We need a small brushless lead screw actuator for our guided linear stage: a motor turns a screw, and the nut on it pushes the carriage. Buyers use the stage both lying flat and standing up, and want one ready unit to bolt on. Plan for 5,000 a year. I'd like the finished unit, position feedback included, to cost us no more than about €70.

It has to lift 2 kg over a 100 mm stroke at up to 350 mm/s. Thrust is 37 N rated and 110 N peak, the peak only for starts and stops. Full thrust at full speed happens at most 25% of the time. The carriage must not have any play when it reverses at rated thrust, and that has to stay true as the nut wears. The stage's servo drive supplies 24 V for a three-phase motor rated 26 W, plus 5 V for sensors. It reads A, B and index signals and three Hall signals. Position steps should be 2 µm or finer.

The stage end plate has the NEMA 17 pattern for a 42 mm frame: four M3 screws on a 31 mm square, reaching 4 mm into the motor, and a 22 mm pilot. The carriage takes the nut on three M3 screws on a 24 mm circle and keeps it from turning. We have 70 mm behind the mounting face and 150 mm in front of it. One side is open for cables. Keep it under 400 g without the free cables. It works indoors; the motor itself should be IP40.

**Design reasoning**

## What the stage asks of the screw

Lifting 2 kg takes 20 N. The rated 37 N covers that plus guide friction, and the 110 N peak can act either way. That peak sizes everything from the nut to the mounting face.

A 26 W motor at 4,000 rpm gives 26 / 419 = 0.062 N m. I assume 60% efficiency for a greased sliding thread, including the nut's drag.

- **Single start, lead 1.59 mm:** 350 mm/s would need 13,200 rpm.
- **Lead 12.7 mm:** even at 70% efficiency the thrust is 2π × 0.7 × 0.062 / 0.0127 = 21 N, which is too little.
- **Four starts, lead 6.35 mm:** this gives 2π × 0.6 × 0.062 / 0.00635 = 37 N and 423 mm/s.

So the screw is 1/4-16 Acme with four starts, bought as rolled stainless rod. A ball screw would waste less torque, but the €70 aim speaks against it.

## Making the screw the motor's shaft

A coupling with its own thrust bearing would add some 20 mm to a 63 mm body and break the 70 mm limit. A nut inside a hollow rotor would send the screw back by the whole 100 mm stroke, past the same limit. So the screw stands straight out of the rotor.

The rolled thread has a 4.3 mm root and offers no bearing seat. The rotor therefore gets an 8 mm shaft of stainless 303, and the screw's turned end, 4.18 × 20, is bonded into a socket in it. The joint has about 255 mm². At only 2 N/mm² it holds 510 N, against 110 N.

The screw stands 135 mm from the face, and the nut ends at 130 mm at full stroke. As a cantilever 134 mm long from the front bearing, the root buckles at π²EI / 4L² ≈ 440 N. Its first whirl, over the full 139 mm with root stiffness and full-rod mass, comes at about 6,200 rpm.

With a plain tip the nut could run off it, and on a stage standing with the motor on top the carriage would drop. A retaining clip in a 4 mm groove, 132.5 mm from the face, meets a new nut's collar 2.5 mm past full stroke. The collar gives 0.5 mm before it rests on the fingers' tips, so the nut stops at 3 mm. Even if the clip bears on only 4 mm² of the groove's wall, 110 N makes 28 N/mm² there, which is little for stainless steel.

## Thrust without end play

Two 8 × 16 × 5 shielded ball bearings carry the rotor. The front one takes thrust both ways. A threaded ring clamps its outer ring in the front cap. Its inner ring sits between the shaft's collar and a spacer, with the bonded rotor core behind.

The rear bearing floats on a 60 N wave spring that pushes the rotor forward. That exceeds the rated 37 N, so there is no end play in normal work. The spring changes by 60 N over 1 mm, so a stack 0.25 mm off would shift the preload by 15 N. A shim picked for each motor, 0.1 to 0.6 mm, holds it to 55 to 65 N.

## Torque from 16.5 mm of iron

The stator has six teeth with one coil each, and the rotor has eight poles. A bonded neodymium ring, 22 × 18 × 19, goes on a steel core in one piece, where eight magnet segments would need eight glue jobs. The air gap is 0.5 mm.

I estimate 55 µWb a pole. With 66 turns a coil, two coils a phase and a winding factor of 0.866, each phase gives 4 × 132 × 0.866 × 55 µWb = 0.025 V s/rad. Torque at 1.8 A is 1.5 × 0.025 × 1.8 = 0.068 N m, before iron and friction losses. At 4,000 rpm the voltage between leads is 18 V, which leaves about 6 V for the winding's resistance and inductance.

The gap depends on the caps. Each has four corner lips, 2 mm long, that centre the stack. They are turned in one chucking with the bearing pocket. The front cap's M3 threads run right through: tie screws fill them from behind and leave 5 mm for the stage's screws.

## Taking up play as the nut wears

Two half-nuts pushed apart by a spring would need more than 37 N of spring force all the time, and that drags on the motor. Instead the nut body ends in three threaded fingers with 30° ramps. A 9 N spring pushes a collar up the ramps and closes the fingers on the screw. With a friction angle of 11°, the closing force is 9 / tan 41° = 10 N.

Rated thrust pushes the fingers outward with 37 × tan 14.5° = 9.6 N. Driving the collar back takes 9 / tan 19° = 26 N, so they stay shut.

The fingers can close by 0.45 mm before crests meet roots. That takes up 0.45 × tan 14.5° = 0.116 mm on each flank: 0.03 of play and about 0.085 of wear. How much of the 10 N their bending takes has yet to be worked out; longer slits would lower it.

The slit thread bears on about 100 mm². At rated thrust and 423 mm/s it rubs at 1.24 m/s, a PV of 0.46 MPa m/s. At 25% duty the mean is 0.11, to be checked against the PTFE-filled acetal's limit at that speed.

## Reading position behind the motor

An encoder disc of 1,000 lines gives 4,000 counts a turn, or 6.35 / 4,000 = 1.6 µm. The reflective sensor works across 1.0 mm, within 0.25.

A fixed shoulder for the disc can't hold that, because the stack's height tolerance alone uses up the 0.25. So the hub slides 1 mm either way on the shaft's stub. The disc is laid on a 1.0 mm gauge, and a set screw then locks the hub on a flat.

Three Hall sensors sit on a ring board behind the winding. The magnet overhangs the stack by 2.5 mm to reach within 2 mm of them.

## Leads and signals

Three phase leads leave through a nylon grommet in the rear cap. A cord lashes them to the Hall board and takes the pull off the solder. Five thin Hall wires pass through a window in the rear cap to the encoder board. One eight-core cable carries all signals out, with a cable tie behind the cover's slot as its strain relief.

## Processes that suit 5,000 a year

- **Caps:** die-cast A380, then turned at the seats, bores and mounting face. Milling them from bar would waste most of the metal.
- **Sheets:** stamped, with half-sheared pegs that lock the stack in the die.
- **Insulators, grommet, encoder base and cover:** injection moulded. Edges where mould halves shut on each other lean 3°.
- **Shaft, core, spacers, lock ring, hub and nut collar:** turned from bar.
- **Nut body:** moulded, then threaded and slit, which saves an unscrewing core in the mould.

## Assembly and service

The front bearing goes on the shaft, both go into the front cap, and the lock ring follows. Next come spacer, core with magnet, second spacer and rear bearing. The wound stator slides over the rotor, then the rear cap closes the motor with four tie screws. The encoder is built up and set from behind. The screw is bonded in late, so the motor is handled without a long rod on it, and the nut is run on after it. The clip near the tip follows, then the label.

The encoder cover unlatches for service, and with the clip off, the nut runs off the screw's tip. Mounting the unit through a closed 22 mm pilot hole needs this too, because the nut's flange doesn't pass it; the clip then goes back on. The bonded screw is not meant to be changed.

## Check against the brief

- **Stroke 100 mm:** open; flange 5 to 105 mm from the face, so the stage's end plate and the heads of the carriage's screws must fit in those 5 mm. The buyer has to be asked; a thicker plate needs a longer screw.
- **2 kg and 37 N rated:** 2 kg met, at 20 N; 37 N not shown, as it takes 0.062 of an estimated 0.068 N m before losses. If measured torque or efficiency falls short, the stack must be longer.
- **Lying flat and standing up:** met lying flat; missed standing up, because nothing holds a raised load without current.
- **110 N peak:** the screw (440 N) and its bond (510 N) hold it by calculation. It pushes the fingers out with 28 N, so their spring must give at least 10 N, not 9, and more once their bending is counted. The nut and the motor's peak torque are to be tested.
- **350 mm/s:** met at 3,310 rpm, where the back-EMF takes 15 of the 24 V.
- **25% duty:** mean PV 0.11 MPa m/s; wear life to be tested.
- **No play at rated thrust:** met at the bearings, with at least 55 N of preload; not shown at the nut, whose fingers' bending is to be worked out and which is to be tested over its life.
- **24 V, 26 W:** not shown until the hot winding's voltage drop is worked out; above 6 V it needs fewer turns. Winding temperature to be tested.
- **2 µm steps:** met, 1.6 µm.
- **Signals:** met, eight cores for 5 V, its return, A, B, index and three Halls.
- **NEMA 17 face and carriage holes:** met. The tie screws leave 5 mm of depth for the 4 mm screws. One that is 0.5 mm long, in a stack 0.25 mm short, still leaves 4.25 mm; a rear cap 0.5 mm shorter would leave only 3.75 mm.
- **Length:** met, 63 mm behind the face and 135 mm in front.
- **Cables on one side:** met; the encoder stands 7.5 mm past the frame there.
- **400 g:** estimated at 350 g; to be weighed.
- **IP40 motor:** to be tested. The encoder's slot stays open beside its cable, so the encoder doesn't share that rating.
- **€70:** not costed; quotes for 5,000 a year must settle it. The rolled screw, one-piece magnet, cast caps and moulded encoder housing serve it.

Three weak spots stay open. A peak above 55 N toward the motor crosses the front bearing's play; unless the buyer agrees to that, the wave spring must exceed 110 N. Once the fingers' take-up is used, play returns and the nut must be replaced, at an interval that wear tests must give. The clip near the screw's tip isn't sized for a hit at full speed, when the rotor brings about 0.3 J and the 2 kg another 0.18 J, so the stage needs its own end stop.

## A raised carriage can come down on a hand

There is no brake, and this lead can run back, so on a standing stage a raised load may sink and crush fingers when the current is off. Safe use standing up is therefore missed. Before release the stage's carriage needs a spring-applied brake that holds it without current, which adds to the cost; the 7 mm of length and about 50 g left in this unit are too little for one on the rotor. The brake's holding force, its place on the carriage and its release by the servo drive have yet to be worked out. So has the cushion of the stage's end stop, which must halt the carriage before the nut meets the clip. The model still lacks both this brake and the stage's end stop.

design.py (build123d, millimetres) builds the pieces and their assembly, and ends with product, the parts list, where each made piece names the folder of its shop programs. Its other words: bodies: what moves as one, the first standing still; joins: how the copies of a body hold; joints: a tree, each at 0 in the pose drawn; couples: gears, screws, belts and cables; springs: their two ends; cables: drawn only; order: each copy with the way it comes from, and how far; show: about six seconds of the product at work; stands: false if it is held, hung or bolted down; mounted: what a wall, door or bench holds; comes_out: pulls right out; part_of: the larger machine; in_place: wound, tied or threaded where it sits; yearly: how many are made in a year; spec: the ratings, loads, sizes and flows of such a product; lead: screwed in along its way; drives: what moves each axis; tools: tool points with their payload. Part 1 of 2:

FILE: design.py
"""Brushless lead screw actuator, 42 mm frame, with an anti-backlash nut and a modular encoder.

Pieces are built about the motor's axis, z. In the motor's own frame z runs from the mounting face
to the rear, the cables leave at -x and the label lies at +y.
"""
import math

from build123d import *


# Housing; the mounting face is NEMA 17
FRAME = 42
HOLE_SQUARE, HOLE_SINK = 31, 3.5
PILOT_D, PILOT_H, PILOT_EDGE = 21.98, 2, 0.2  # 22, 0 to -0.05
CAP_D, STACK_D = 53, 49.5  # across the round corners
FRONT_L, REAR_L = 11.5, 14.5  # so long that the tie screws end 5 short of the mounting face
LIP = 2  # the caps' corners reach over the stack and centre it
SEAT_D = STACK_D + 0.05  # inside the lips
SHAFT_HOLE = 9
CAP_FLOOR, CAP_ROOM_R = 3, 19.2
CAP_POCKET_R = 2.2  # pockets beside the corner posts
CAP_DRAFT, CORE_DRAFT = 1, 3
SHUT_OFF = 3  # the lean of edges along which a mould's halves shut on each other
STOCK = 0.5  # left on the castings for turning
EDGE = 0.3  # lead-in chamfers
TIE_D, TIE_L, TIE_HOLE = 3, 35, 3.4
TIE_SINK_D, TIE_SINK = 6, 2.5

# Bearings, 688 ZZ, with C3 play for a tight seat
BEARING_BORE, BEARING_D, BEARING_W = 8, 16, 5
BEARING_LANDS, BALL_CIRCLE, BALL_D, BEARING_EDGE = (10.4, 13.6), 12, 2.4, 0.2
FRONT_BEARING_Z = 1.7
SHIELD_D, RECESS_Z = 14, 0  # a recess in the cap clears the shield and the shaft's collar
FRONT_BOSS_R, REAR_BOSS_R, REAR_BOSS_H = 11.3, 10.3, 7.3
LOCK_D, LOCK_PITCH, LOCK_L, LOCK_HEX = 18, 0.75, 3, 12
LOCK_RELIEF, LOCK_RELIEF_D, LOCK_CHAMFER = 1.2, 18.2, 0.5
WAVE_D, WAVE_ID, WAVE_T, WAVE_TURNS, WAVE_H = 16.02, 12.8, 0.2, 3, 1.3  # 60 N as fitted: the screw has no end play up to 1.6 times the rated thrust
SHIM_D, SHIM_BORE, SHIM_T = 15.8, 12, 0.3  # picked from 0.1 to 0.6 for each motor, it holds the preload to 55 to 65 N
REAR_HOLE = 10

# Stator: six teeth
SHEET, SHEETS = 0.5, 33  # the die gauges the strip and counts the sheets to a stack of 16.5, within 0.25
PEG_R, PEG_D, PEG_H, PEG_GRIP = 19, 1.5, 0.3, 0.02  # half-sheared pegs at the teeth's roots interlock the sheets
PEG_PLAY = 0.25  # in the end sheet's slot and its four free holes
TEETH, TOOTH_W, FIRST_TOOTH = 6, 3.4, 30
BORE_R, SHOE_R, YOKE_R = 11.5, 12.5, 18.5
SLOT_MOUTH, SLOT_CORNER = 2.4, 0.2
LINER, LINER_PLAY, LINER_L, LINER_CORNER = 1, 0.05, 8, 0.5
PLATE, RIM_H, GUARD_H, LEDGE = 1, 5.2, 4.5, 0.35
REAR_GUARD_H = 5.6  # the Hall board lies on the rear insulator's coil guards
DRAFT = 0.6  # of slender moulded walls
COIL_BUILD, COIL_ANGLE, WIRE_D = 4.1, 27, 0.42
POST_R, POST_D, POST_H, POST_NOTCH = 19.4, 3, 4.2, 4  # the coil ends are wrapped on the pins between post and board
POST_ANGLES = (30, 150, 210, 330)  # star point, V, W, U
PIN_D, PIN_L, PIN_GRIP, PIN_HOLE = 1, 6.5, 3, 0.99
LEAD_GAP = 7  # in the rear insulator's rim, down to the stack, so that the grommet's back stands free

# Hall board
BOARD_T = 1
HALL_BOARD_R, HALL_BOARD_HOLE, EAR_R = 18, 16.6, 1.6
HALL_R, HALL_ANGLES = 10.5, (-60, 0, 60)
PHASE_PADS = {"U": (-10.9, 0), "V": (-13.1, 1.4), "W": (-13.1, -1.4)}  # U on the magnet's side, V and W on the back
LACING_X, LACING_D, LACING_HOLE = -15.8, 0.8, 1.2  # a cord lashes the phase leads to the board
HALL_PAD_R, HALL_PAD_ANGLE, HALL_PAD_PITCH = 14.2, 122, 1.5  # on the back, so that no wire's end faces the winding
HARNESS, HARNESS_L, HARNESS_W, HARNESS_R = (-8, 11), 8, 3.8, 1  # the window through which the Hall plug, 7 x 2.8, passes into the encoder
HARNESS_WALL, HARNESS_PLAY, HARNESS_DEPTH = 1, 0.15, 4.2  # the encoder's base lines that window
HARNESS_SEAT = 2 * (HARNESS_WALL + HARNESS_PLAY)

# Rotor
MAGNET_D, MAGNET_BORE, MAGNET_L = 22, 18, 19
CORE_COLLAR_D, CORE_COLLAR_L = 20, 1
CORE_D = MAGNET_BORE - 0.06  # room for the glue
CORE_BORE = 8
SPACER_D, SPACER_BORE, SPACER_L, SPACER_EDGE = 10, 8.1, 3.8, 0.15
SHAFT_COLLAR_D, SHAFT_COLLAR_L, UNDERCUT_D, UNDERCUT_L = 10, 1.2, 7.7, 1
JOURNAL_D = 8.004  # 8 k5, under the front bearing only
SHAFT_D = 7.98  # the front bearing slides over it; core and rear bearing are bonded on
SHOULDER_D = 6.2  # it runs in the bore of the encoder's base, and ends short of the code wheel's hub
STUB_D, STUB_L = 4.98, 13  # the encoder's seat
STUB_FLAT, STUB_FLAT_L = 2, 6.5  # the set screw finds the flat wherever the hub is set
SOCKET_D, SOCKET_L, SOCKET_DRILL, SOCKET_DRILL_L = 4.2, 21, 4.1, 22  # 4.2 H7, for the screw

# Lead screw: rolled rod, 1/4-16 Acme, four starts, right-handed
SCREW_D, SCREW_L = 6.35, 135
LEAD, STARTS, FLANK = 6.35, 4, 14.5
PITCH = LEAD / STARTS
PITCH_R = (SCREW_D - PITCH / 2) / 2
ROOT_D = 4.3
SHANK_D, SHANK_L = SOCKET_D - 0.02, 20  # its turned end, bonded into the shaft
TIP_CHAMFER = 0.6
CLIP_D, CLIP_T, CLIP_MOUTH = 9.3, 0.7, 3.3  # it keeps the nut from running off the tip
CLIP_AT, CLIP_GROOVE_D, CLIP_GROOVE_W = 132.5, 4, 0.74  # its groove, from the mounting face
CLIP_Z = -CLIP_AT - CLIP_GROOVE_W  # the groove's outer wall, which takes the nut's push

# Nut
FLANGE_D, FLANGE_FLAT, FLANGE_T = 33, 10.5, 4
FLANGE_CIRCLE, FLANGE_HOLE, FLANGE_CORNER = 24, 3.5, 1
NUT_D, NUT_L, NUT_HUB_L, COLLAR_L = 16, 25, 5, 7
SPRING_D, SPRING_WIRE, SPRING_COILS = 15, 0.9, 7
HUB_BLEND, COLLAR_ROUND = 1, 0.6
SPRING_FREE = 31  # 9 N as fitted
# Crests and roots let the fingers close by 0.45; that takes up the flank play and 0.085 of wear on each flank.
NUT_BORE, NUT_ROOT_D, FLANK_PLAY = 5.2, 7.3, 0.03
FINGERS, STEM_D, SLIT_W, SLIT_Z, SLIT_R, FINGER_TIP = 3, 9.3, 3, 9.5, 0.5, 23.2
RAMP_Z, RAMP_TOP, RAMP_ANGLE = 19.6, 21.2, 30  # well over acetal's friction angle, so the collar can't wedge
LUG_RELIEF_R, LUG_RELIEF_ARC, LUG_RELIEF_Z = 6, 52, 19  # it leaves ramp and hook as a lug in the middle of each finger
HOOK_D, HOOK_L, HOOK_ROOM_D, TAKE_UP = 12, 0.5, 12.4, 1  # the collar's travel closes the fingers by 0.58; then the hooks stop it
NUT_POCKET_R, NUT_POCKET_W, NUT_POCKET_ARC, NUT_POCKET_DEPTH = 5.6, 1.8, 75, 7  # they core the hub out
NUT_PIN_D, NUT_MOUTH = 5, 7.2  # the bore as moulded, and the thread's lead-in
SLEEVE_D, SLEEVE_BORE, SLEEVE_L = 12.8, 9.6, 7
COLLAR_LIP, COLLAR_HOLE = 1.3, 7
NUT_AT, NUT_TURN = 17, 72  # the flange from the mounting face, and its angle
NUT_NEAR, NUT_FAR = 5, 105

# Encoder
ENCODER_R, ENCODER_NOSE, ENCODER_CORNER = 16.5, 28.5, 1.2
BASE_H, COVER_H = 3.5, 17
WALL, SHELL_DRAFT = 1.5, 1
CABLE_SLOT_W, CABLE_SLOT_L = 6, 10
BASE_FLOOR, BASE_LIP, BASE_RIM, BOARD_SEAT = 2, 1.2, 2.7, 3
SPIGOT_H, BASE_HOLE = 0.9, 7
LIP_PLAY, SPIGOT_PLAY = 0.15, 0.08
MOUNT_CIRCLE, MOUNT_FIRST, MOUNT_D, MOUNT_L, MOUNT_HOLE = 20.9, 90, 2.5, 8, 2.7
MOUNT_BOSS_R = 2.8
LATCH_X, LATCH_Y, LATCH_W, LATCH_T, BARB = -15.5, 12, 4.8, 1.9, 0.6  # the latches taper from this width at the root
LATCH_WINDOW, CATCH_W, CATCH_H, LATCH_PLAY = 2.5, 4.4, 15, 0.2
LEDGE_T, FUNNEL, LATCH_EDGE, RIM_EDGE = 1.6, 0.8, 0.6, 0.6  # the cover's ledges, and the lead-ins that find the latches and the lip
WIRE_NOTCH_Y, WIRE_CHANNEL = 7.6, 0.7  # the Hall wires lie in a channel under the board and come up through a notch
DISC_D, DISC_BORE, DISC_T = 25, 8, 0.2
DISC_GAP = 1  # the sensor's working gap, within 0.25; it is set on a gauge in each motor
HUB_ADJUST = 1  # the hub can be set this far either way along the stub
HUB_D, HUB_BORE, HUB_L, HUB_SPIGOT, SET_D, SET_L = 12, 5, 6, 1, 3, 4
HUB_SPIGOT_D = DISC_BORE - 0.03  # room for the glue
SENSOR_AT, SENSOR_SIZE = (0, -11), (4, 3.4, 1)
SIGNAL_SOCKET, HALL_SOCKET = (-15.5, -3), (-21, 8)
SOCKET_W, SOCKET_H, PLUG_SEAT, PLUG_H, PLUG_GRIP = 2.9, 4.25, 1.3, 5, 0.04  # JST SH, 1 mm pitch

# Grommet, label and cables
GROMMET_L, GROMMET_W, GROMMET_PROUD = 10.5, 9, 1
WINDOW_L, WINDOW_W, WINDOW_Z = 7.5, 4.6, 1.2
NOTCH_L, NOTCH_W, NECK_DEPTH, DOVETAIL, GROMMET_PLAY = 9.8, 7.6, 2, 25, 0.15
WINDOW_BACK, LEAD_HOLE, NECK_EDGE = 0.9, 1.8, 0.5  # a wall shuts the window's back round the leads
LABEL_L, LABEL_W, LABEL_T, LABEL_R, LABEL_Z = 25, 12.5, 0.1, 1.5, 20.75
LEAD_D, CABLE_D, SHRINK_D = 1.7, 5, 5.8
CABLE_Z, CABLE_SLANT = 5.5, 35  # where and how the signal cable crosses the cover's slot
SHRINK_IN, SHRINK_OUT, CABLE_BEND, CABLE_DIP = 7, 2.5, 17, 60

# Places along the motor's axis
STACK_END = FRONT_L + SHEETS * SHEET
MOTOR_L = STACK_END + REAR_L
LOCK_Z = FRONT_BEARING_Z + BEARING_W
RELIEF_Z = LOCK_Z - 0.8  # the bearing stands proud of its pocket, so that the lock ring clamps it
CORE_Z, CORE_L = LOCK_Z + SPACER_L, CORE_COLLAR_L + MAGNET_L
REAR_BEARING_Z = CORE_Z + CORE_L + SPACER_L
REAR_SEAT = MOTOR_L - REAR_BEARING_Z - BEARING_W - WAVE_H - SHIM_T  # from the rear face
FRONT_BOSS_H = LOCK_Z + LOCK_L
SHAFT_NOSE, SHAFT_END = FRONT_BEARING_Z - SHAFT_COLLAR_L, MOTOR_L + STUB_L
SHOULDER_Z = REAR_BEARING_Z + BEARING_W + EDGE
COIL_END, HALL_BOARD_Z = STACK_END + PLATE + COIL_BUILD, STACK_END + REAR_GUARD_H
LEAD_PAIR = LEAD_HOLE / 2  # V and W lie side by side
LEAD_FRONT, LEAD_BACK = REAR_GUARD_H - LEAD_D / 2, REAR_GUARD_H + BOARD_T + LEAD_D / 2  # from the stack, on the Hall board's two sides
LEAD_EXITS = {"U": (0, LEAD_FRONT), "V": (LEAD_PAIR, LEAD_BACK), "W": (-LEAD_PAIR, LEAD_BACK)}
BOARD_TOP = MOTOR_L + BOARD_SEAT + BOARD_T
HUB_Z = BOARD_TOP + SENSOR_SIZE[2] + DISC_GAP + DISC_T
STUB_Z = HUB_Z - HUB_SPIGOT - HUB_ADJUST
SET_Z = HUB_L / 2
BARB_Z = BASE_H + CATCH_H + LATCH_PLAY
SPRING_Z = FLANGE_T + NUT_HUB_L
COLLAR_Z = NUT_L - COLLAR_L
SPRING_L = COLLAR_Z - SPRING_Z

STANDING = (Align.CENTER, Align.CENTER, Align.MIN)
HANGING = (Align.CENTER, Align.CENTER, Align.MAX)


def tan(degrees):
    return math.tan(math.radians(degrees))


def polar(radius, degrees):
    return radius * math.cos(math.radians(degrees)), radius * math.sin(math.radians(degrees))


TIES = [(x * HOLE_SQUARE / 2, y * HOLE_SQUARE / 2) for x, y in ((1, 1), (-1, 1), (-1, -1), (1, -1))]
POSTS = [polar(POST_R, a) for a in POST_ANGLES]
MOUNTS = [polar(MOUNT_CIRCLE / 2, MOUNT_FIRST + 120 * k) for k in range(3)]
CAP_MOUNTS = [(x, -y) for x, y in MOUNTS]  # the rear cap is drawn face down
CAP_HARNESS = (HARNESS[0], -HARNESS[1])
PEGS = [polar(PEG_R, FIRST_TOOTH + 360 * k / TEETH) for k in range(TEETH)]
PEG_HOLE, PEG_SLOT = PEGS[0], PEGS[TEETH // 2]  # the end sheet grips these two
FREE_PEGS = [at for at in PEGS if at not in (PEG_HOLE, PEG_SLOT)]
HALL_PADS = [Vector(polar(HALL_PAD_R, HALL_PAD_ANGLE)) + Vector(polar(HALL_PAD_PITCH * k, HALL_PAD_ANGLE + 90)) for k in range(-2, 3)]
LACING_W = 2 * LEAD_PAIR + LEAD_D
LACING_HOLES = [(LACING_X, side * (LACING_W + LACING_HOLE) / 2) for side in (1, -1)]


def turned(points, fillets=None):
    """The solid of revolution of an (r, z) outline; fillets gives radii by the index of a point."""
    with BuildPart() as solid:
        with BuildSketch(Plane.XZ) as outline:
            Polygon(*points, align=None)
            for index, radius in (fillets or {}).items():
                fillet(outline.vertices().sort_by_distance(points[index])[0], radius)
        revolve(axis=Axis.Z)
    return solid.part


def ring(outside, bore, length, edge=0):
    with BuildPart() as solid:
        Cylinder(outside / 2, length, align=STANDING)
        Cylinder(bore / 2, length, align=STANDING, mode=Mode.SUBTRACT)
        if edge:
            chamfer(solid.edges().filter_by(GeomType.CIRCLE), edge)
    return solid.part


def drafted(sketch, z_from, z_to, angle, steep=()):
    """A sketch at z_from, narrowing by the draft angle on its way to z_to; sides that look a way listed in steep lean by the shut-off angle."""
    is_steep = lambda face: any(face.normal_at().dot(Vector(way)) > 0.7 for way in steep)
    with BuildPart() as solid:
        extrude(Pos(0, 0, z_from) * sketch, amount=abs(z_to - z_from), dir=(0, 0, math.copysign(1, z_to - z_from)))
        neutral = Plane((0, 0, z_from), z_dir=(0, 0, z_to - z_from))
        draft([face for face in solid.faces() if abs(face.normal_at().Z) < 0.5 and not is_steep(face)], neutral, angle)
        if steep:
            draft(solid.faces().filter_by(is_steep), neutral, SHUT_OFF)
    return solid.part


def oblong(x0, x1, y0, y1):
    with BuildSketch() as sketch:
        with Locations(((x0 + x1) / 2, (y0 + y1) / 2)):
            Rectangle(abs(x1 - x0), abs(y1 - y0))
    return sketch.sketch


def peg(radius, z_from, z_to, angle):
    """A round boss or core pin that narrows from z_from to z_to."""
    return turned([(0, z_from), (radius, z_from), (radius - abs(z_to - z_from) * tan(angle), z_to), (0, z_to)])


# ---------------------------------------------------------------- housing

def frame_outline(across):
    with BuildSketch() as outline:
        Rectangle(FRAME, FRAME)
        Circle(across / 2, mode=Mode.INTERSECT)
    return outline.sketch


def cap_envelope(length, bottom):
    return drafted(frame_outline(CAP_D), length + LIP, bottom, CAP_DRAFT)


def cap_recess(length):
    """The stack's seat as cast."""
    return peg(SEAT_D / 2 - STOCK + 0.1, length + LIP, length + STOCK, CORE_DRAFT)


def cap_shell(length, bottom, boss_r, boss_h):
    """What both die castings share; the outer face is z = 0, and the stack's seat z = length."""
    top, lean = length + STOCK, tan(CORE_DRAFT)
    with BuildPart() as shell:
        add(cap_envelope(length, bottom))
        add(cap_recess(length), mode=Mode.SUBTRACT)
        room = [(0, boss_h), (boss_r, boss_h), (boss_r + (boss_h - CAP_FLOOR) * lean, CAP_FLOOR),
                (CAP_ROOM_R - (length - CAP_FLOOR) * lean, CAP_FLOOR), (CAP_ROOM_R + STOCK * lean, top), (0, top)]
        add(turned(room, {2: 1, 3: 1.5}), mode=Mode.SUBTRACT)
        pocket = [(0, CAP_FLOOR + 1), (CAP_POCKET_R - (length - CAP_FLOOR - 1) * lean, CAP_FLOOR + 1), (CAP_POCKET_R + STOCK * lean, top), (0, top)]
        with PolarLocations(POST_R, 4, POST_ANGLES[0]):
            add(turned(pocket, {1: 1}), mode=Mode.SUBTRACT)
        with PolarLocations(POST_R, 4, -POST_ANGLES[0]):
            add(turned(pocket, {1: 1}), mode=Mode.SUBTRACT)
    return shell.part


def cored_seat(hole, floor, top, bottom):
    """The core pin of a bearing pocket and its shaft hole."""
    r, h, lean = BEARING_D / 2 - STOCK / 2, hole / 2 - STOCK / 2, tan(CORE_DRAFT)
    floor += STOCK
    return turned([(0, top), (r, top), (r - (top - floor) * lean, floor), (h, floor), (h - (floor - bottom) * lean, bottom), (0, bottom)], {2: 0.8})


def stack_seat(length):
    """Turned in one chucking with the bearing pocket."""
    r, top = SEAT_D / 2, length + LIP
    return turned([(0, length), (r, length), (r, top - EDGE), (r + EDGE, top), (0, top)])


def front_casting():
    with BuildPart() as casting:
        add(cap_shell(FRONT_L, -STOCK, FRONT_BOSS_R, FRONT_BOSS_H))
        pilot = PILOT_D / 2 + STOCK
        add(turned([(0, 0), (pilot + 2, 0), (pilot + 2, -STOCK), (pilot, -STOCK), (pilot - PILOT_H * tan(CORE_DRAFT), -PILOT_H - STOCK), (0, -PILOT_H - STOCK)], {3: 0.8}))
        add(cored_seat(SHAFT_HOLE, FRONT_BEARING_Z, FRONT_BOSS_H, -PILOT_H - STOCK), mode=Mode.SUBTRACT)
        add(peg(SHIELD_D / 2 - STOCK / 2, FRONT_BEARING_Z + 1.5, RECESS_Z + STOCK, CORE_DRAFT), mode=Mode.SUBTRACT)
    return casting.part


def make_front_cap():
    pilot, hole, seat, relief = PILOT_D / 2, SHAFT_HOLE / 2, BEARING_D / 2, RELIEF_Z
    with BuildPart() as cap:
        add(front_casting())
        add(turned([(0, -PILOT_H), (pilot - PILOT_EDGE, -PILOT_H), (pilot, PILOT_EDGE - PILOT_H), (pilot, 0), (CAP_D, 0), (CAP_D, -2 * PILOT_H), (0, -2 * PILOT_H)]), mode=Mode.SUBTRACT)
        add(stack_seat(FRONT_L), mode=Mode.SUBTRACT)
        # bearing pocket, 16 H7, and the lock ring's thread, M18 x 0.75
        add(turned([(0, -PILOT_H), (hole, -PILOT_H), (hole, RECESS_Z), (SHIELD_D / 2, RECESS_Z), (SHIELD_D / 2, FRONT_BEARING_Z),
                    (seat, FRONT_BEARING_Z), (seat, relief - EDGE), (seat + EDGE, relief), (LOCK_RELIEF_D / 2, relief), (LOCK_RELIEF_D / 2, relief + LOCK_RELIEF),
                    (LOCK_D / 2, relief + LOCK_RELIEF), (LOCK_D / 2, FRONT_BOSS_H), (0, FRONT_BOSS_H)]), mode=Mode.SUBTRACT)
        with Locations(*TIES):  # M3 right through: mounting screws from the front, tie screws from behind
            Cylinder(TIE_D / 2, FRONT_L, align=STANDING, mode=Mode.SUBTRACT)
            Cone(HOLE_SINK / 2, 0, HOLE_SINK / 2, align=STANDING, mode=Mode.SUBTRACT)
    return cap.part


def dovetail(play, outer, inner):
    """Plan of the grommet's neck, which widens toward the inside of the cap."""
    half = lambda x: NOTCH_W / 2 - play + (x + FRAME / 2) * tan(DOVETAIL)
    with BuildSketch() as plan:
        Polygon((outer, -half(outer)), (inner, -half(inner)), (inner, half(inner)), (outer, half(outer)), align=None)
    return plan.sketch


def lead_notch():
    # the grommet's seat, behind its frame
    return drafted(dovetail(-LIP * tan(SHUT_OFF), -FRAME / 2 - 1, 2.5 - CAP_ROOM_R), REAR_L + LIP, REAR_L - NOTCH_L, SHUT_OFF)


def rear_casting():
    with BuildPart() as casting:
        add(cap_shell(REAR_L, 0, REAR_BOSS_R, REAR_BOSS_H))
        with Locations(*CAP_MOUNTS):  # bosses for the encoder's screws
            add(peg(MOUNT_BOSS_R + 0.1, CAP_FLOOR, REAR_BOSS_H, CORE_DRAFT))
        add(cored_seat(REAR_HOLE, REAR_SEAT, REAR_BOSS_H, 0), mode=Mode.SUBTRACT)
        add(lead_notch(), mode=Mode.SUBTRACT)
    return casting.part


def harness_slot(more=0):
    with BuildSketch() as slot:
        RectangleRounded(HARNESS_L + more, HARNESS_W + more, HARNESS_R + more / 2)
    return slot.sketch


def make_rear_cap():
    hole, seat = REAR_HOLE / 2, BEARING_D / 2
    with BuildPart() as cap:
        add(rear_casting())
        add(stack_seat(REAR_L), mode=Mode.SUBTRACT)
        # bearing pocket, 16 H7
        add(turned([(0, 0), (hole, 0), (hole, REAR_SEAT), (seat, REAR_SEAT), (seat, REAR_BOSS_H - EDGE), (seat + EDGE, REAR_BOSS_H), (0, REAR_BOSS_H)]), mode=Mode.SUBTRACT)
        with Locations(*TIES):
            Cylinder(TIE_HOLE / 2, REAR_L, align=STANDING, mode=Mode.SUBTRACT)
            Cylinder(TIE_SINK_D / 2, TIE_SINK, align=STANDING, mode=Mode.SUBTRACT)
        with Locations(*CAP_MOUNTS):
            Cylinder(MOUNT_D / 2, REAR_BOSS_H, align=STANDING, mode=Mode.SUBTRACT)
        with BuildSketch(), Locations(CAP_HARNESS):
            add(harness_slot(HARNESS_SEAT))
        extrude(amount=HARNESS_DEPTH, mode=Mode.SUBTRACT)
    return cap.part


def grommet_window():
    """It opens outward, and only the leads' holes pass its back wall; z = 0 is the grommet's side against the stack."""
    face = Plane.YZ.offset(-FRAME / 2 - GROMMET_PROUD)
    with BuildPart() as window:
        with BuildSketch(face), Locations((0, WINDOW_Z + WINDOW_L / 2)):
            RectangleRounded(WINDOW_W, WINDOW_L, 0.4)
        extrude(amount=GROMMET_PROUD + NECK_DEPTH - WINDOW_BACK, taper=SHELL_DRAFT)
        with BuildSketch(face):
            with Locations((0, LEAD_FRONT)):
                Circle(LEAD_HOLE / 2)
            with Locations((0, LEAD_BACK)):
                SlotCenterToCenter(2 * LEAD_PAIR, LEAD_HOLE)
        extrude(amount=GROMMET_PROUD + NECK_DEPTH)
    return window.part


def make_grommet():
    with BuildPart() as grommet:
        add(drafted(dovetail(GROMMET_PLAY, -FRAME / 2 - 0.5, NECK_DEPTH - FRAME / 2), 0, NOTCH_L - GROMMET_PLAY, CAP_DRAFT, steep=[(0, 1), (0, -1)]))
        chamfer(grommet.faces().sort_by(Axis.Z)[-1].edges().filter_by(Axis.Y, reverse=True), NECK_EDGE)  # it leads the cap's notch on
        add(drafted(oblong(-FRAME / 2 - GROMMET_PROUD, -FRAME / 2, -GROMMET_W / 2, GROMMET_W / 2), 0, GROMMET_L, DRAFT))
        add(grommet_window(), mode=Mode.SUBTRACT)
    return grommet.part


def make_lead_tie():
    # round the three leads and through the Hall board, whose front is z = 0; it takes the pull off their solder
    with BuildSketch(Plane.YZ) as loop:
        with Locations((0, BOARD_T / 2)):
            Rectangle(LACING_W + LACING_D, BOARD_T + 2 * LEAD_D + LACING_D)
        fillet(loop.vertices().group_by(Axis.Y)[0], LEAD_D + LACING_D / 2)
        fillet(loop.vertices().group_by(Axis.Y)[-1], (LEAD_D + LACING_D) / 2)
    way = loop.sketch.wire()
    with BuildPart() as tie:
        with BuildSketch(Plane(way @ 0, z_dir=way % 0)):
            Circle(LACING_D / 2)
        sweep(path=way)
    return tie.part


def make_label():
    with BuildPart() as label:
        with BuildSketch():
            RectangleRounded(LABEL_L, LABEL_W, LABEL_R)
        extrude(amount=LABEL_T)
    return label.part


def make_lock_ring():
    with BuildPart() as lock:
        Cylinder(LOCK_D / 2, LOCK_L, align=STANDING)
        chamfer(lock.edges().filter_by(GeomType.CIRCLE), LOCK_CHAMFER)
        with BuildSketch():  # for a hollow 12 mm hexagon key
            RegularPolygon(LOCK_HEX / 2, 6, major_radius=False)
        extrude(amount=LOCK_L, mode=Mode.SUBTRACT)
    return lock.part


# ---------------------------------------------------------------- stator

def slot_outline():
    """One winding slot, about +x, between two teeth."""
    with BuildSketch() as slot:
        Circle(YOKE_R)
        Circle(SHOE_R, mode=Mode.SUBTRACT)
        apex = TOOTH_W / 2 / math.sin(math.radians(FIRST_TOOTH))
        Polygon((apex, 0), (FRAME, (apex - FRAME) * tan(FIRST_TOOTH)), (FRAME, (FRAME - apex) * tan(FIRST_TOOTH)), align=None, mode=Mode.INTERSECT)
        fillet(slot.vertices(), SLOT_CORNER)
        with Locations((SHOE_R - 0.5, 0)):
            Rectangle(4, SLOT_MOUTH)
    return slot.sketch


def lamination_outline():
    with BuildSketch() as outline:
        add(frame_outline(STACK_D))
        Circle(BORE_R, mode=Mode.SUBTRACT)
        with PolarLocations(0, TEETH):
            add(slot_outline(), mode=Mode.SUBTRACT)
        with Locations(*TIES):
            Circle(TIE_HOLE / 2, mode=Mode.SUBTRACT)
    return outline.sketch


def make_lamination():
    """The die presses each sheet's pegs into the pits of the next."""
    with BuildPart() as sheet:
        extrude(lamination_outline(), amount=SHEET)
        with Locations(*PEGS):
            Cylinder((PEG_D + PEG_GRIP) / 2, SHEET + PEG_H, align=STANDING)
            Cylinder(PEG_D / 2, PEG_H, align=STANDING, mode=Mode.SUBTRACT)
    return sheet.part


def make_end_lamination():
    """Pierced in place of the pegs, it parts one stack from the next. A hole grips one peg, a slot in line with it the opposite one; the others stand free."""
    with BuildPart() as sheet:
        extrude(lamination_outline(), amount=SHEET)
        with BuildSketch():
            with Locations(PEG_HOLE):
                Circle(PEG_D / 2)
            with Locations(PEG_SLOT):
                SlotCenterToCenter(PEG_PLAY, PEG_D, rotation=FIRST_TOOTH)
            with Locations(*FREE_PEGS):
                Circle((PEG_D + PEG_PLAY) / 2)
        extrude(amount=SHEET, mode=Mode.SUBTRACT)
    return sheet.part


def tooth_block(half, top):
    """A block over the tooth at +x, 2 x half wide at the stack's face and rounded above it; it widens into the slots."""
    with BuildPart() as block:
        with BuildSketch(Plane.YZ.offset(BORE_R)) as section:
            wide, narrow = half + LINER_L * tan(DRAFT), half - top * tan(DRAFT)
            Polygon((-wide, -LINER_L), (wide, -LINER_L), (narrow, top), (-narrow, top), align=None)
            if top:
                fillet(section.vertices().group_by(Axis.Y)[-1], top)
        extrude(amount=YOKE_R + 1 - BORE_R)
    return block.part


def slot_fillings(inset):
    """The six slots from the stack's face down, inset from the sheets; they narrow on all sides, and their corners follow the liners'."""
    inner, outer, lean = SHOE_R + inset, YOKE_R - inset, LINER_L * tan(DRAFT)
    with BuildPart() as fillings:
        add(turned([(inner, 0), (inner + lean, -LINER_L), (outer - lean, -LINER_L), (outer, 0)]))
        with PolarLocations(0, TEETH, FIRST_TOOTH):
            add(tooth_block(TOOTH_W / 2 + inset, 0), mode=Mode.SUBTRACT)
        fillet(fillings.edges(Select.NEW).filter_by_position(Axis.Z, 1 - LINER_L, -1), LINER_CORNER + LINER + LINER_PLAY - inset)
    return fillings.part


def needle_gap():
    """The way of the winding needle through the slot at +x; between the liner's lips it leans by the shut-off angle."""
    tip = SLOT_MOUTH / 2 + LINER_PLAY
    face = tip + LINER_L * tan(SHUT_OFF)
    side = [(tip, -LINER_L), (face, 0), (face + REAR_GUARD_H * tan(DRAFT), REAR_GUARD_H)]
    with BuildPart() as gap:
        with BuildSketch(Plane.YZ.offset(BORE_R)):
            Polygon(*side, *[(-y, z) for y, z in side[::-1]], align=None)
        extrude(amount=SHOE_R + 2 - BORE_R)
    return gap.part


def insulator(guard):
    """Slot liners below the stack's face, z = 0; tooth plates, coil guards and rim above it."""
    lean = tan(DRAFT)
    shoe, yoke, flank = SHOE_R + LINER_PLAY, YOKE_R - LINER_PLAY, TOOTH_W / 2 + LINER_PLAY
    with BuildPart() as winding_room:
        add(turned([(shoe + LINER - REAR_GUARD_H * lean, REAR_GUARD_H), (shoe + LINER + LINER_L * lean, -LINER_L),
                    (yoke - LINER - LINER_L * lean, -LINER_L), (yoke - LINER + REAR_GUARD_H * lean, REAR_GUARD_H)]))
        with PolarLocations(0, TEETH, FIRST_TOOTH):
            add(tooth_block(flank + LINER, PLATE), mode=Mode.SUBTRACT)
        fillet(winding_room.edges(Select.NEW).filter_by_position(Axis.Z, 1 - LINER_L, PLATE + 1), LINER_CORNER)
    with BuildPart() as body:
        add(slot_fillings(LINER_PLAY))
        middle = (shoe + yoke) / 2
        add(turned([(shoe - LEDGE, 0), (yoke + LEDGE, 0), (yoke + LEDGE - RIM_H * lean, RIM_H), (middle, RIM_H), (middle, guard), (shoe - LEDGE + guard * lean, guard)]))
        add(winding_room.part, mode=Mode.SUBTRACT)
        with PolarLocations(0, TEETH):
            add(needle_gap(), mode=Mode.SUBTRACT)
    return body.part


def make_front_insulator():
    with BuildPart() as front:
        add(insulator(GUARD_H))
    return front.part


def make_rear_insulator():
    with BuildPart() as rear:
        add(insulator(REAR_GUARD_H))
        for angle in POST_ANGLES:  # the coil ends pass through the rim
            add(Rot(0, 0, angle) * drafted(oblong(YOKE_R - 2, YOKE_R + 2, -POST_NOTCH / 2, POST_NOTCH / 2), RIM_H, POST_H, CORE_DRAFT), mode=Mode.SUBTRACT)
        with Locations(*POSTS):  # they carry the terminal pins
            add(peg(POST_D / 2, 0, POST_H, DRAFT))
        with Locations(*[(x, y, POST_H) for x, y in POSTS]):
            Cylinder(PIN_HOLE / 2, PIN_GRIP, align=HANGING, mode=Mode.SUBTRACT)
        add(drafted(oblong(-YOKE_R - 2, 2 - YOKE_R, -LEAD_GAP / 2, LEAD_GAP / 2), RIM_H, 0, CORE_DRAFT), mode=Mode.SUBTRACT)
    return rear.part


def make_coil():
    """66 turns round the tooth at +x; z = 0 is the middle of the stack."""
    wall = LINER_PLAY + LINER + LINER_L * tan(DRAFT)
    wide, long = TOOTH_W + 2 * wall, SHEETS * SHEET + 2 * PLATE
    with BuildPart() as coil:
        with BuildSketch(Plane.YZ):
            RectangleRounded(wide + 2 * COIL_BUILD, long + 2 * COIL_BUILD, COIL_BUILD)
        extrude(amount=YOKE_R)
        with BuildSketch():
            Circle(YOKE_R - wall)
            Circle(SHOE_R + wall, mode=Mode.SUBTRACT)
            Polygon((0, 0), polar(FRAME, -COIL_ANGLE), polar(FRAME, COIL_ANGLE), align=None, mode=Mode.INTERSECT)
        extrude(amount=long, both=True, mode=Mode.INTERSECT)
        with BuildSketch(Plane.YZ):
            RectangleRounded(wide, long, PLATE)
        extrude(amount=YOKE_R, mode=Mode.SUBTRACT)
        fillet(coil.edges(Select.NEW), LINER_CORNER)
    return coil.part


def make_terminal_pin():
    with BuildPart() as pin:  # its knurl, 1.2 across, is drawn smooth
        Cylinder(PIN_D / 2, PIN_L, align=STANDING)
        chamfer(pin.edges().filter_by(GeomType.CIRCLE), 0.2)
    return pin.part


def hall_board_outline():
    with BuildSketch() as outline:
        Circle(HALL_BOARD_R)
        for angle in POST_ANGLES:
            with Locations(polar(POST_R - 1, angle)):
                SlotCenterToCenter(2, 2 * EAR_R, rotation=angle)
        fillet(outline.vertices().filter_by(lambda v: abs(math.hypot(v.X, v.Y) - HALL_BOARD_R) < 0.01 and abs(v.Y) > 1), 1)
        Circle(HALL_BOARD_HOLE / 2, mode=Mode.SUBTRACT)
    return outline.sketch


def make_hall_board():
    """Its top side, with the sensors, faces the magnet."""
    with BuildPart() as board:
        extrude(hall_board_outline(), amount=BOARD_T)
        with Locations(*POSTS):
            Hole(PIN_D / 2 + 0.1)
        with Locations(*LACING_HOLES):
            Hole(LACING_HOLE / 2)
    return board.part


def make_hall_sensor():
    with BuildPart() as sensor:  # SOT-23
        Box(1.3, 2.9, 1.1, align=STANDING)
        with Locations((-0.9, -0.95), (-0.9, 0.95), (0.9, 0)):
            Box(0.6, 0.4, 0.3, align=STANDING)
    return sensor.part


# ---------------------------------------------------------------- rotor

def groove_width(radius):
    """Of the screw's thread, along the axis."""
    return PITCH / 2 + 2 * (radius - PITCH_R) * tan(FLANK)


def nut_groove_width(radius):
    return PITCH - groove_width(radius) + 2 * FLANK_PLAY


def groove_turn(inner, outer, width):
    """One turn of a thread's groove, which starts at +x on z = 0."""
    with BuildSketch(Plane.XZ) as section:
        Polygon((inner, -width(inner) / 2), (outer, -width(outer) / 2), (outer, width(outer) / 2), (inner, width(inner) / 2), align=None)
    return Solid.sweep(section.sketch.face(), Edge.make_helix(LEAD, LEAD, inner), is_frenet=True)


def groove_starts(z_from, z_to):
    return [(0, 0, k * PITCH) for k in range(math.floor((z_from - LEAD) / PITCH), math.ceil(z_to / PITCH) + 1)]


def make_lead_screw():
    """z = 0 is the mounting face; the thread's end bears on the shaft's nose."""
    crest, shank, end = SCREW_D / 2, SHANK_D / 2, SHAFT_NOSE + SHANK_L
    with BuildPart() as screw:
        add(turned([(0, -SCREW_L), (crest - TIP_CHAMFER, -SCREW_L), (crest, TIP_CHAMFER - SCREW_L),
                    (crest, CLIP_Z), (CLIP_GROOVE_D / 2, CLIP_Z), (CLIP_GROOVE_D / 2, -CLIP_AT), (crest, -CLIP_AT), (crest, SHAFT_NOSE), (shank, SHAFT_NOSE),
                    (shank, end - EDGE), (shank - EDGE, end), (0, end)]))
        with Locations(groove_starts(-SCREW_L, SHAFT_NOSE)):
            add(groove_turn(ROOT_D / 2, crest + 0.2, groove_width), mode=Mode.SUBTRACT, clean=False)
    return screw.part


def make_stop_clip():
    with BuildPart() as clip:  # its three inner lobes are drawn as one round bore; the mouth opens to +x
        add(ring(CLIP_D, CLIP_GROOVE_D, CLIP_T))
        Box(CLIP_D, CLIP_MOUTH, CLIP_T, align=(Align.MIN, Align.CENTER, Align.MIN), mode=Mode.SUBTRACT)
    return clip.part


def make_rotor_shaft():
    """z = 0 is the mounting face. Collar, front bearing's seat, bonded length, shoulder and encoder stub."""
    collar, undercut, journal, shaft, shoulder, stub = (d / 2 for d in (SHAFT_COLLAR_D, UNDERCUT_D, JOURNAL_D, SHAFT_D, SHOULDER_D, STUB_D))
    seat, bore, drill = FRONT_BEARING_Z + UNDERCUT_L, SOCKET_D / 2, SOCKET_DRILL / 2
    with BuildPart() as rotor_shaft:
        add(turned([(0, SHAFT_NOSE), (collar, SHAFT_NOSE), (collar, FRONT_BEARING_Z), (undercut, FRONT_BEARING_Z), (undercut, seat), (journal, seat),
                    (journal, LOCK_Z - EDGE), (shaft, LOCK_Z), (shaft, SHOULDER_Z - EDGE), (shaft - EDGE, SHOULDER_Z), (shoulder, SHOULDER_Z),
                    (shoulder, STUB_Z), (stub, STUB_Z), (stub, SHAFT_END - EDGE), (stub - EDGE, SHAFT_END), (0, SHAFT_END)]))
        with Locations((0, 0, SHAFT_NOSE)):  # the screw's socket
            add(turned([(0, 0), (bore + EDGE, 0), (bore, EDGE), (bore, SOCKET_L), (drill, SOCKET_L), (drill, SOCKET_DRILL_L), (0, SOCKET_DRILL_L + drill * tan(20))]), mode=Mode.SUBTRACT)
        with BuildSketch(Plane.XY.offset(SHAFT_END)):  # flat for the hub's set screw
            add(oblong(STUB_FLAT, STUB_D, -STUB_D, STUB_D))
        extrude(amount=-STUB_FLAT_L, mode=Mode.SUBTRACT)
    return rotor_shaft.part


def make_rotor_core():
    bore, seat, collar = CORE_BORE / 2, CORE_D / 2, CORE_COLLAR_D / 2
    with BuildPart() as core:
        add(turned([(bore + EDGE, 0), (collar, 0), (collar, CORE_COLLAR_L), (seat, CORE_COLLAR_L), (seat, CORE_L - EDGE), (seat - EDGE, CORE_L),
                    (bore + EDGE, CORE_L), (bore, CORE_L - EDGE), (bore, EDGE)]))
    return core.part


def make_magnet_ring():
    return ring(MAGNET_D, MAGNET_BORE, MAGNET_L, EDGE)


def make_spacer():
    return ring(SPACER_D, SPACER_BORE, SPACER_L, SPACER_EDGE)


def make_bearing_inner_ring():
    with BuildPart() as inner:
        add(ring(BEARING_LANDS[0], BEARING_BORE, BEARING_W, BEARING_EDGE))
        with Locations((0, 0, BEARING_W / 2)), PolarLocations(BALL_CIRCLE / 2, 9):
            Sphere(BALL_D / 2)
    return inner.part


def make_bearing_outer_ring():
    with BuildPart() as outer:
        add(ring(BEARING_D, BEARING_LANDS[1], BEARING_W, BEARING_EDGE))
        with Locations((0, 0, BEARING_W / 2)):  # the balls' race
            Torus(BALL_CIRCLE / 2, BALL_D / 2 + 0.02, mode=Mode.SUBTRACT)
        with Locations((0, 0, 0.4), (0, 0, BEARING_W - 0.7)):  # the shields
            add(ring(SHIELD_D, BEARING_LANDS[0] + 0.4, 0.3))
    return outer.part


def make_wave_washer():
    # three nested turns of flat wire, open at their ends, cling to the pocket's wall; they are drawn as one ring
    thick = WAVE_TURNS * WAVE_T
    rise = (WAVE_H - thick) / 2
    wave = lambda r: Edge.make_spline([(*polar(r, a), rise + rise * math.cos(math.radians(3 * a))) for a in range(0, 360, 10)], periodic=True)
    with BuildPart() as washer:
        extrude(Face.make_surface_from_curves(wave(WAVE_ID / 2), wave(WAVE_D / 2)), amount=thick, dir=(0, 0, 1))
    return washer.part


def make_shim():
    return ring(SHIM_D, SHIM_BORE, SHIM_T)


# ---------------------------------------------------------------- nut

def finger_slit():
    # the slit at -x, and the relief of the ramps and hooks beside it
    with BuildPart() as slit:
        with Locations((0, 0, SLIT_Z)):
            Box(NUT_D / 2, SLIT_W, NUT_L, align=(Align.MAX, Align.CENTER, Align.MIN))
        fillet(slit.edges().filter_by(Axis.X).group_by(Axis.Z)[0], SLIT_R)
    with BuildPart() as relief:
        with BuildSketch(Plane.XY.offset(LUG_RELIEF_Z)):
            with BuildLine(mode=Mode.PRIVATE) as middle:
                CenterArc((0, 0), LUG_RELIEF_R, 180 - LUG_RELIEF_ARC / 2, LUG_RELIEF_ARC)
            SlotArc(middle.edge(), SLIT_W)
        extrude(amount=NUT_L - LUG_RELIEF_Z)
        fillet(relief.faces().sort_by(Axis.Z)[0].edges(), SLIT_R)
        add(slit.part)
    return relief.part


def ramp_radius(z):
    return STEM_D / 2 + (z - RAMP_Z) * tan(RAMP_ANGLE)


def finger_profile():
    """Stem, ramp, hook and lead-in."""
    stem, hook = STEM_D / 2, HOOK_D / 2
    return [(stem, SPRING_Z), (stem, RAMP_Z), (ramp_radius(RAMP_TOP), RAMP_TOP), (hook, RAMP_TOP), (hook, RAMP_TOP + HOOK_L), (stem, FINGER_TIP), (0, FINGER_TIP)]


def nut_core_pin():
    return peg(NUT_PIN_D / 2, 0, FINGER_TIP, DRAFT)


def nut_pocket():
    with BuildSketch() as plan:
        with BuildLine(mode=Mode.PRIVATE) as middle:
            CenterArc((0, 0), NUT_POCKET_R, -NUT_POCKET_ARC / 2, NUT_POCKET_ARC)
        SlotArc(middle.edge(), NUT_POCKET_W)
    return drafted(plan.sketch, 0, NUT_POCKET_DEPTH, SHELL_DRAFT)


def nut_moulding():
    """Flange, hub, and the stem with its ramp and hook; z = 0 is the flange's face toward the motor."""
    hub = NUT_D / 2
    with BuildSketch() as flange:
        Circle(FLANGE_D / 2)
        RegularPolygon(FLANGE_FLAT, 3, major_radius=False, mode=Mode.INTERSECT)
        fillet(flange.vertices(), FLANGE_CORNER)
    with BuildPart() as nut:
        add(drafted(flange.sketch, FLANGE_T, 0, SHELL_DRAFT))
        add(turned([(0, 1), (hub + 1.5, 1), (hub + 1.5, FLANGE_T), (hub, FLANGE_T), (hub - NUT_HUB_L * tan(DRAFT), SPRING_Z), *finger_profile()], {3: HUB_BLEND, 5: 0.4}))
        add(nut_core_pin(), mode=Mode.SUBTRACT)
        with PolarLocations(FLANGE_CIRCLE / 2, 3):  # for the carriage's M3 screws
            add(peg(FLANGE_HOLE / 2, 0, FLANGE_T, DRAFT), mode=Mode.SUBTRACT)
        with PolarLocations(0, FINGERS):
            add(nut_pocket(), mode=Mode.SUBTRACT)
    return nut.part


def make_nut_body():
    bore = NUT_BORE / 2
    with BuildPart() as nut:  # the moulding is threaded and then slit into fingers, for want of an unscrewing core
        add(nut_moulding())
        add(turned([(0, 0), (NUT_MOUTH / 2, 0), (bore, NUT_MOUTH / 2 - bore), (bore, FINGER_TIP), (0, FINGER_TIP)]), mode=Mode.SUBTRACT)
        with PolarLocations(0, FINGERS):
            add(finger_slit(), mode=Mode.SUBTRACT)
        with Locations(groove_starts(0, FINGER_TIP)):
            add(groove_turn(bore - 0.2, NUT_ROOT_D / 2, nut_groove_width), mode=Mode.SUBTRACT, clean=False)
    return nut.part


def collar_bore():
    # z = 0 is the spring's seat; a cone rides the fingers' ramps, a ledge faces their hooks, and a lip covers their tips
    bore, room = SLEEVE_BORE / 2, HOOK_ROOM_D / 2
    start, ledge, lip = RAMP_Z - COLLAR_Z + (bore - STEM_D / 2) / tan(RAMP_ANGLE), RAMP_TOP - TAKE_UP - COLLAR_Z, COLLAR_L - COLLAR_LIP
    return [(bore + EDGE, -SLEEVE_L), (bore, EDGE - SLEEVE_L), (bore, start), (ramp_radius(COLLAR_Z + ledge), ledge), (room, ledge), (room, lip), (COLLAR_HOLE / 2, lip)]


def collar_profile():
    return [(SLEEVE_D / 2 - EDGE, -SLEEVE_L), (SLEEVE_D / 2, EDGE - SLEEVE_L), (SLEEVE_D / 2, 0), (NUT_D / 2, 0), (NUT_D / 2, COLLAR_L)]


def make_nut_collar():
    with BuildPart() as collar:
        add(turned([*collar_profile(), (COLLAR_HOLE / 2, COLLAR_L), *collar_bore()[::-1]], {4: COLLAR_ROUND}))
    return collar.part


def make_nut_spring():
    # the room that its coils take up
    return ring(SPRING_D, SPRING_D - 2 * SPRING_WIRE, SPRING_L)


# ---------------------------------------------------------------- encoder

def encoder_outline(inset=0):
    with BuildSketch() as outline:
        Circle(ENCODER_R - inset)
        Rectangle(ENCODER_NOSE - inset, 2 * (ENCODER_R - inset), align=(Align.MAX, Align.CENTER))
        fillet(outline.vertices().group_by(Axis.X)[0], max(ENCODER_CORNER - inset, 0.8))
    return outline.sketch


def latch_window(side):
    """The mould reaches the barb's underside through the base's floor."""
    plan = oblong(LATCH_X - LATCH_W / 2, LATCH_X + LATCH_W / 2, side * (LATCH_Y - LATCH_WINDOW), side * LATCH_Y)
    return drafted(plan, 0, BARB_Z, DRAFT, steep=[(1, 0), (-1, 0), (0, -side)])

def latch(side):
    catch, top = BARB_Z, BASE_H + COVER_H - 0.2
    inner = LATCH_Y - catch * tan(DRAFT)
    with BuildPart() as arm:
        add(drafted(oblong(LATCH_X - LATCH_W / 2, LATCH_X + LATCH_W / 2, side * (LATCH_Y - LATCH_WINDOW), side * (LATCH_Y + LATCH_T)), 0, top, DRAFT, steep=[(1, 0), (-1, 0), (0, -side)]))
        add(latch_window(side), mode=Mode.SUBTRACT)
        with BuildSketch(Plane.YZ):  # the barb's lead-in
            Polygon(*[(side * y, z) for y, z in ((0, catch), (inner - BARB, catch), (inner - BARB + 0.02, catch + 0.4), (inner + 0.2, top), (0, top))][::side], align=None)
        extrude(amount=ENCODER_NOSE, both=True, mode=Mode.SUBTRACT)
        chamfer(arm.faces().sort_by(Axis.Z)[-1].edges().sort_by_distance((LATCH_X, 0, top))[1:], LATCH_EDGE)
    return arm.part


def make_encoder_base():
    """z = 0 lies on the motor's rear face."""
    top = BASE_H + BASE_LIP
    with BuildPart() as base:
        add(drafted(encoder_outline(), BASE_H, 0, SHELL_DRAFT))
        add(drafted(encoder_outline(WALL + LIP_PLAY), BASE_H, top, CORE_DRAFT))  # it locates the cover
        add(drafted(encoder_outline(BASE_RIM), top, BASE_FLOOR, SHELL_DRAFT), mode=Mode.SUBTRACT)
        fillet(base.edges().filter_by_position(Axis.Z, BASE_FLOOR - 0.01, BASE_FLOOR + 0.01), 0.5)
        spigot = REAR_HOLE / 2 - SPIGOT_PLAY  # centres it in the rear cap
        add(turned([(0, 0), (spigot, 0), (spigot - 0.02, EDGE - SPIGOT_H), (spigot - EDGE, -SPIGOT_H), (0, -SPIGOT_H)]))
        with Locations(*MOUNTS):
            add(peg(MOUNT_BOSS_R - 0.3, BASE_FLOOR, BOARD_SEAT, CORE_DRAFT))
        with Locations(SIGNAL_SOCKET, HALL_SOCKET):  # they bear the board under its sockets
            add(peg(1.2, BASE_FLOOR, BOARD_SEAT, CORE_DRAFT))
        for side in (1, -1):
            add(latch(side))
            add(latch_window(side), mode=Mode.SUBTRACT)
        add(peg(BASE_HOLE / 2, BASE_FLOOR, -SPIGOT_H, SHELL_DRAFT), mode=Mode.SUBTRACT)
        with Locations(*MOUNTS):
            Cylinder(MOUNT_HOLE / 2, BOARD_SEAT, align=STANDING, mode=Mode.SUBTRACT)
        with Locations(HARNESS):  # the Hall wires' bush
            add(drafted(harness_slot(2 * HARNESS_WALL), 0, -CAP_FLOOR, DRAFT))
            add(drafted(harness_slot(), BOARD_SEAT, -CAP_FLOOR, DRAFT), mode=Mode.SUBTRACT)
        add(drafted(oblong(LATCH_X - 1, HARNESS[0], WIRE_NOTCH_Y, LATCH_Y - 0.2), BASE_FLOOR, BASE_FLOOR - WIRE_CHANNEL, CORE_DRAFT), mode=Mode.SUBTRACT)
    return base.part


def cover_envelope():
    with BuildPart() as envelope:
        add(drafted(encoder_outline(), 0, COVER_H, SHELL_DRAFT))
        fillet(envelope.faces().sort_by(Axis.Z)[-1].edges(), 0.8)
    return envelope.part


def catch_pocket(side):
    # the latch's barb lies in it, below the cover's back
    reach = CATCH_W / 2 + LATCH_PLAY + 0.15
    plan = oblong(LATCH_X - reach, LATCH_X + reach, side * (LATCH_Y - 1.4), side * (LATCH_Y + LATCH_T + 0.75))
    return drafted(plan, COVER_H, CATCH_H, SHELL_DRAFT)


def cable_slot():
    # its sides lean by the shut-off angle
    half = CABLE_SLOT_W / 2
    wide, rise = polar(half, SHUT_OFF)
    high = CABLE_SLOT_L - half + rise
    foot = wide + high * tan(SHUT_OFF)
    with BuildPart() as slot:
        with BuildSketch(Plane.YZ.offset(-ENCODER_NOSE)):
            with BuildLine():
                Polyline((-wide, high), (-foot, 0), (foot, 0), (wide, high))
                ThreePointArc((wide, high), (0, CABLE_SLOT_L), (-wide, high))
            make_face()
        extrude(amount=2 * WALL, both=True)
    return slot.part


def make_encoder_cover():
    """z = 0 is its rim."""
    ceiling, under = COVER_H - WALL, CATCH_H - LEDGE_T
    with BuildPart() as room:
        add(drafted(encoder_outline(WALL), 0, ceiling, SHELL_DRAFT))
        fillet(room.faces().sort_by(Axis.Z)[-1].edges(), 0.5)
        add(drafted(encoder_outline(WALL - RIM_EDGE), 0, RIM_EDGE + 0.1, 45))
        for side in (1, -1):  # a ledge for each latch
            reach = CATCH_W / 2 + FUNNEL + 1
            add(drafted(oblong(LATCH_X - reach, LATCH_X + reach, side * (LATCH_Y - 2.7), side * ENCODER_R), ceiling, under, CORE_DRAFT), mode=Mode.SUBTRACT)
        for side in (1, -1):
            reach = CATCH_W / 2 + LATCH_PLAY + 0.05
            add(drafted(oblong(LATCH_X - reach, LATCH_X + reach, side * (LATCH_Y - 0.3), side * (ENCODER_R - WALL - under * tan(SHELL_DRAFT))), under, CATCH_H, SHELL_DRAFT))
            add(drafted(oblong(LATCH_X - reach - FUNNEL, LATCH_X + reach + FUNNEL, side * (LATCH_Y - 0.3 - FUNNEL), side * (ENCODER_R - WALL - 0.4)), under, under + FUNNEL + 0.1, 45))
    with BuildPart() as cover:
        add(cover_envelope())
        add(room.part, mode=Mode.SUBTRACT)
        for side in (1, -1):
            add(catch_pocket(side), mode=Mode.SUBTRACT)
        add(cable_slot(), mode=Mode.SUBTRACT)
    return cover.part


def encoder_board_outline():
    with BuildSketch() as outline:
        add(encoder_outline(BASE_RIM + 0.4))
        for side, inner in ((-1, LATCH_Y - 1.2), (1, WIRE_NOTCH_Y)):  # it passes the latches and the Hall wires
            with Locations((LATCH_X, side * ENCODER_R)):
                RectangleRounded(CATCH_W + 1.2, 2 * (ENCODER_R - inner), 1, mode=Mode.SUBTRACT)
        Circle(BASE_HOLE / 2, mode=Mode.SUBTRACT)
    return outline.sketch


def make_encoder_board():
    with BuildPart() as board:
        extrude(encoder_board_outline(), amount=BOARD_T)
        with Locations(*MOUNTS):
            Hole(MOUNT_HOLE / 2)
    return board.part


def make_optical_sensor():
    with BuildPart() as sensor:
        Box(*SENSOR_SIZE, align=STANDING)
    return sensor.part


def make_encoder_hub():
    """z = 0 is the shoulder that the disc is glued to; the hub slides on the stub to set the optical gap, and its set screw holds it there."""
    bore, spigot, outside = HUB_BORE / 2, HUB_SPIGOT_D / 2, HUB_D / 2
    with BuildPart() as hub:
        add(turned([(bore + EDGE, -HUB_SPIGOT), (spigot - EDGE, -HUB_SPIGOT), (spigot, EDGE - HUB_SPIGOT), (spigot, 0), (outside, 0),
                    (outside, HUB_L - EDGE), (outside - EDGE, HUB_L), (bore, HUB_L), (bore, EDGE - HUB_SPIGOT)]))
        with Locations(Plane.YZ * Pos(0, SET_Z)):
            Cylinder(SET_D / 2, HUB_D, align=STANDING, mode=Mode.SUBTRACT)
    return hub.part


def make_code_disc():
    return ring(DISC_D, DISC_BORE, DISC_T)


def socket(ways):
    """JST SH, top entry; the row runs along y, and the rib inside keys the plug."""
    with BuildPart() as body:
        Box(SOCKET_W, ways + 2, SOCKET_H, align=STANDING)
        with Locations((0, 0, PLUG_SEAT)):
            Box(SOCKET_W - 0.8, ways + 1, SOCKET_H, align=STANDING, mode=Mode.SUBTRACT)
        with Locations((SOCKET_W / 2 - 0.5, 0, 0)):
            Box(0.6, 1, SOCKET_H, align=STANDING)
    return body.part


def plug(ways):
    with BuildPart() as body:
        Box(SOCKET_W - 0.8 + PLUG_GRIP, ways + 1 + PLUG_GRIP, PLUG_H, align=STANDING)
        with Locations((0, 0, PLUG_H)):
            Box(SOCKET_W - 0.1, ways + 2, 1.2, align=HANGING)
        with Locations((SOCKET_W / 2 - 0.5, 0, 0)):
            Box(0.7, 1.1, PLUG_H - 1.2, align=STANDING, mode=Mode.SUBTRACT)
    return body.part


def make_signal_socket():
    return socket(8)


def make_signal_plug():
    return plug(8)


def make_hall_socket():
    return socket(5)


def make_hall_plug():
    return plug(5)


# ---------------------------------------------------------------- screws and cable fittings

def pan_screw(d, length, head_d, head_h):
    with BuildPart() as screw:
        add(turned([(0, -length), (0.38 * d, -length), (d / 2, 0.12 * d - length), (d / 2, 0), (head_d / 2, 0), (head_d / 2, head_h), (0, head_h)], {5: head_h / 2}))
        with Locations((0, 0, head_h)):
            for angle in (0, 90):
                Box(d, d / 5, 0.6 * head_h, rotation=(0, 0, angle), align=HANGING, mode=Mode.SUBTRACT)
    return screw.part


def make_tie_screw():
    return pan_screw(TIE_D, TIE_L, 5.6, 2.4)


def make_encoder_screw():
    d, head_d, head_h = MOUNT_D, 4.7, 1.4  # a button head, which stays 0.6 under the disc
    with BuildPart() as screw:
        add(turned([(0, -MOUNT_L), (0.38 * d, -MOUNT_L), (d / 2, 0.12 * d - MOUNT_L), (d / 2, 0), (head_d / 2, 0), (head_d / 2, head_h), (0, head_h)], {5: head_h - 0.2}))
        with BuildSketch(Plane.XY.offset(head_h)):
            RegularPolygon(0.75, 6, major_radius=False)
        extrude(amount=-1, mode=Mode.SUBTRACT)
    return screw.part


def make_set_screw():
    with BuildPart() as screw:
        Cylinder(SET_D / 2, SET_L, align=HANGING)
        chamfer(screw.edges().sort_by(Axis.Z)[0], 0.35)
        with BuildSketch():
            RegularPolygon(0.75, 6, major_radius=False)
        extrude(amount=-1.2, mode=Mode.SUBTRACT)
    return screw.part


def make_cable_sleeve():
    """Heat-shrink on the signal cable's end: it leaves the cover along +x and bends toward -z."""
    with BuildPart() as sleeve:
        with BuildLine(Plane.XZ) as way:
            Line((-SHRINK_IN, 0), (SHRINK_OUT, 0))
            JernArc((SHRINK_OUT, 0), (1, 0), CABLE_BEND, -CABLE_DIP)
        with BuildSketch(Plane.YZ.offset(-SHRINK_IN)):
            Circle(SHRINK_D / 2)
            Circle(CABLE_D / 2, mode=Mode.SUBTRACT)
        sweep(path=way.line)
    return sleeve.part


def make_cable_tie():
    # drawn tight behind the cover's slot, it takes the pull off the plug
    with BuildPart() as tie:
        add(ring(SHRINK_D + 2, SHRINK_D, 2.5))
        with Locations((SHRINK_D / 2 + 0.2, 0, 1.25)):
            Box(3.6, 4, 4.4, align=(Align.MIN, Align.CENTER, Align.CENTER))
    return tie.part


# ---------------------------------------------------------------- assembly

MOTOR = Location(Plane((0, 0, FRAME / 2), x_dir=(0, 1, 0), z_dir=(1, 0, 0)))
FLIP = Rot(180, 0, 0)
ROTOR_TURN = (NUT_TURN + 360 * (NUT_AT + PITCH / 2) / LEAD) % (360 / STARTS)  # the threads mesh
ROTOR = MOTOR * Rot(0, 0, ROTOR_TURN)
NUT = MOTOR * Pos(0, 0, -NUT_AT) * Rot(0, 0, NUT_TURN) * FLIP
CABLE = Pos(MOTOR_L + BASE_H + CABLE_Z, WALL / 2 - ENCODER_NOSE, FRAME / 2) * Rot(0, 0, -90 - CABLE_SLANT)
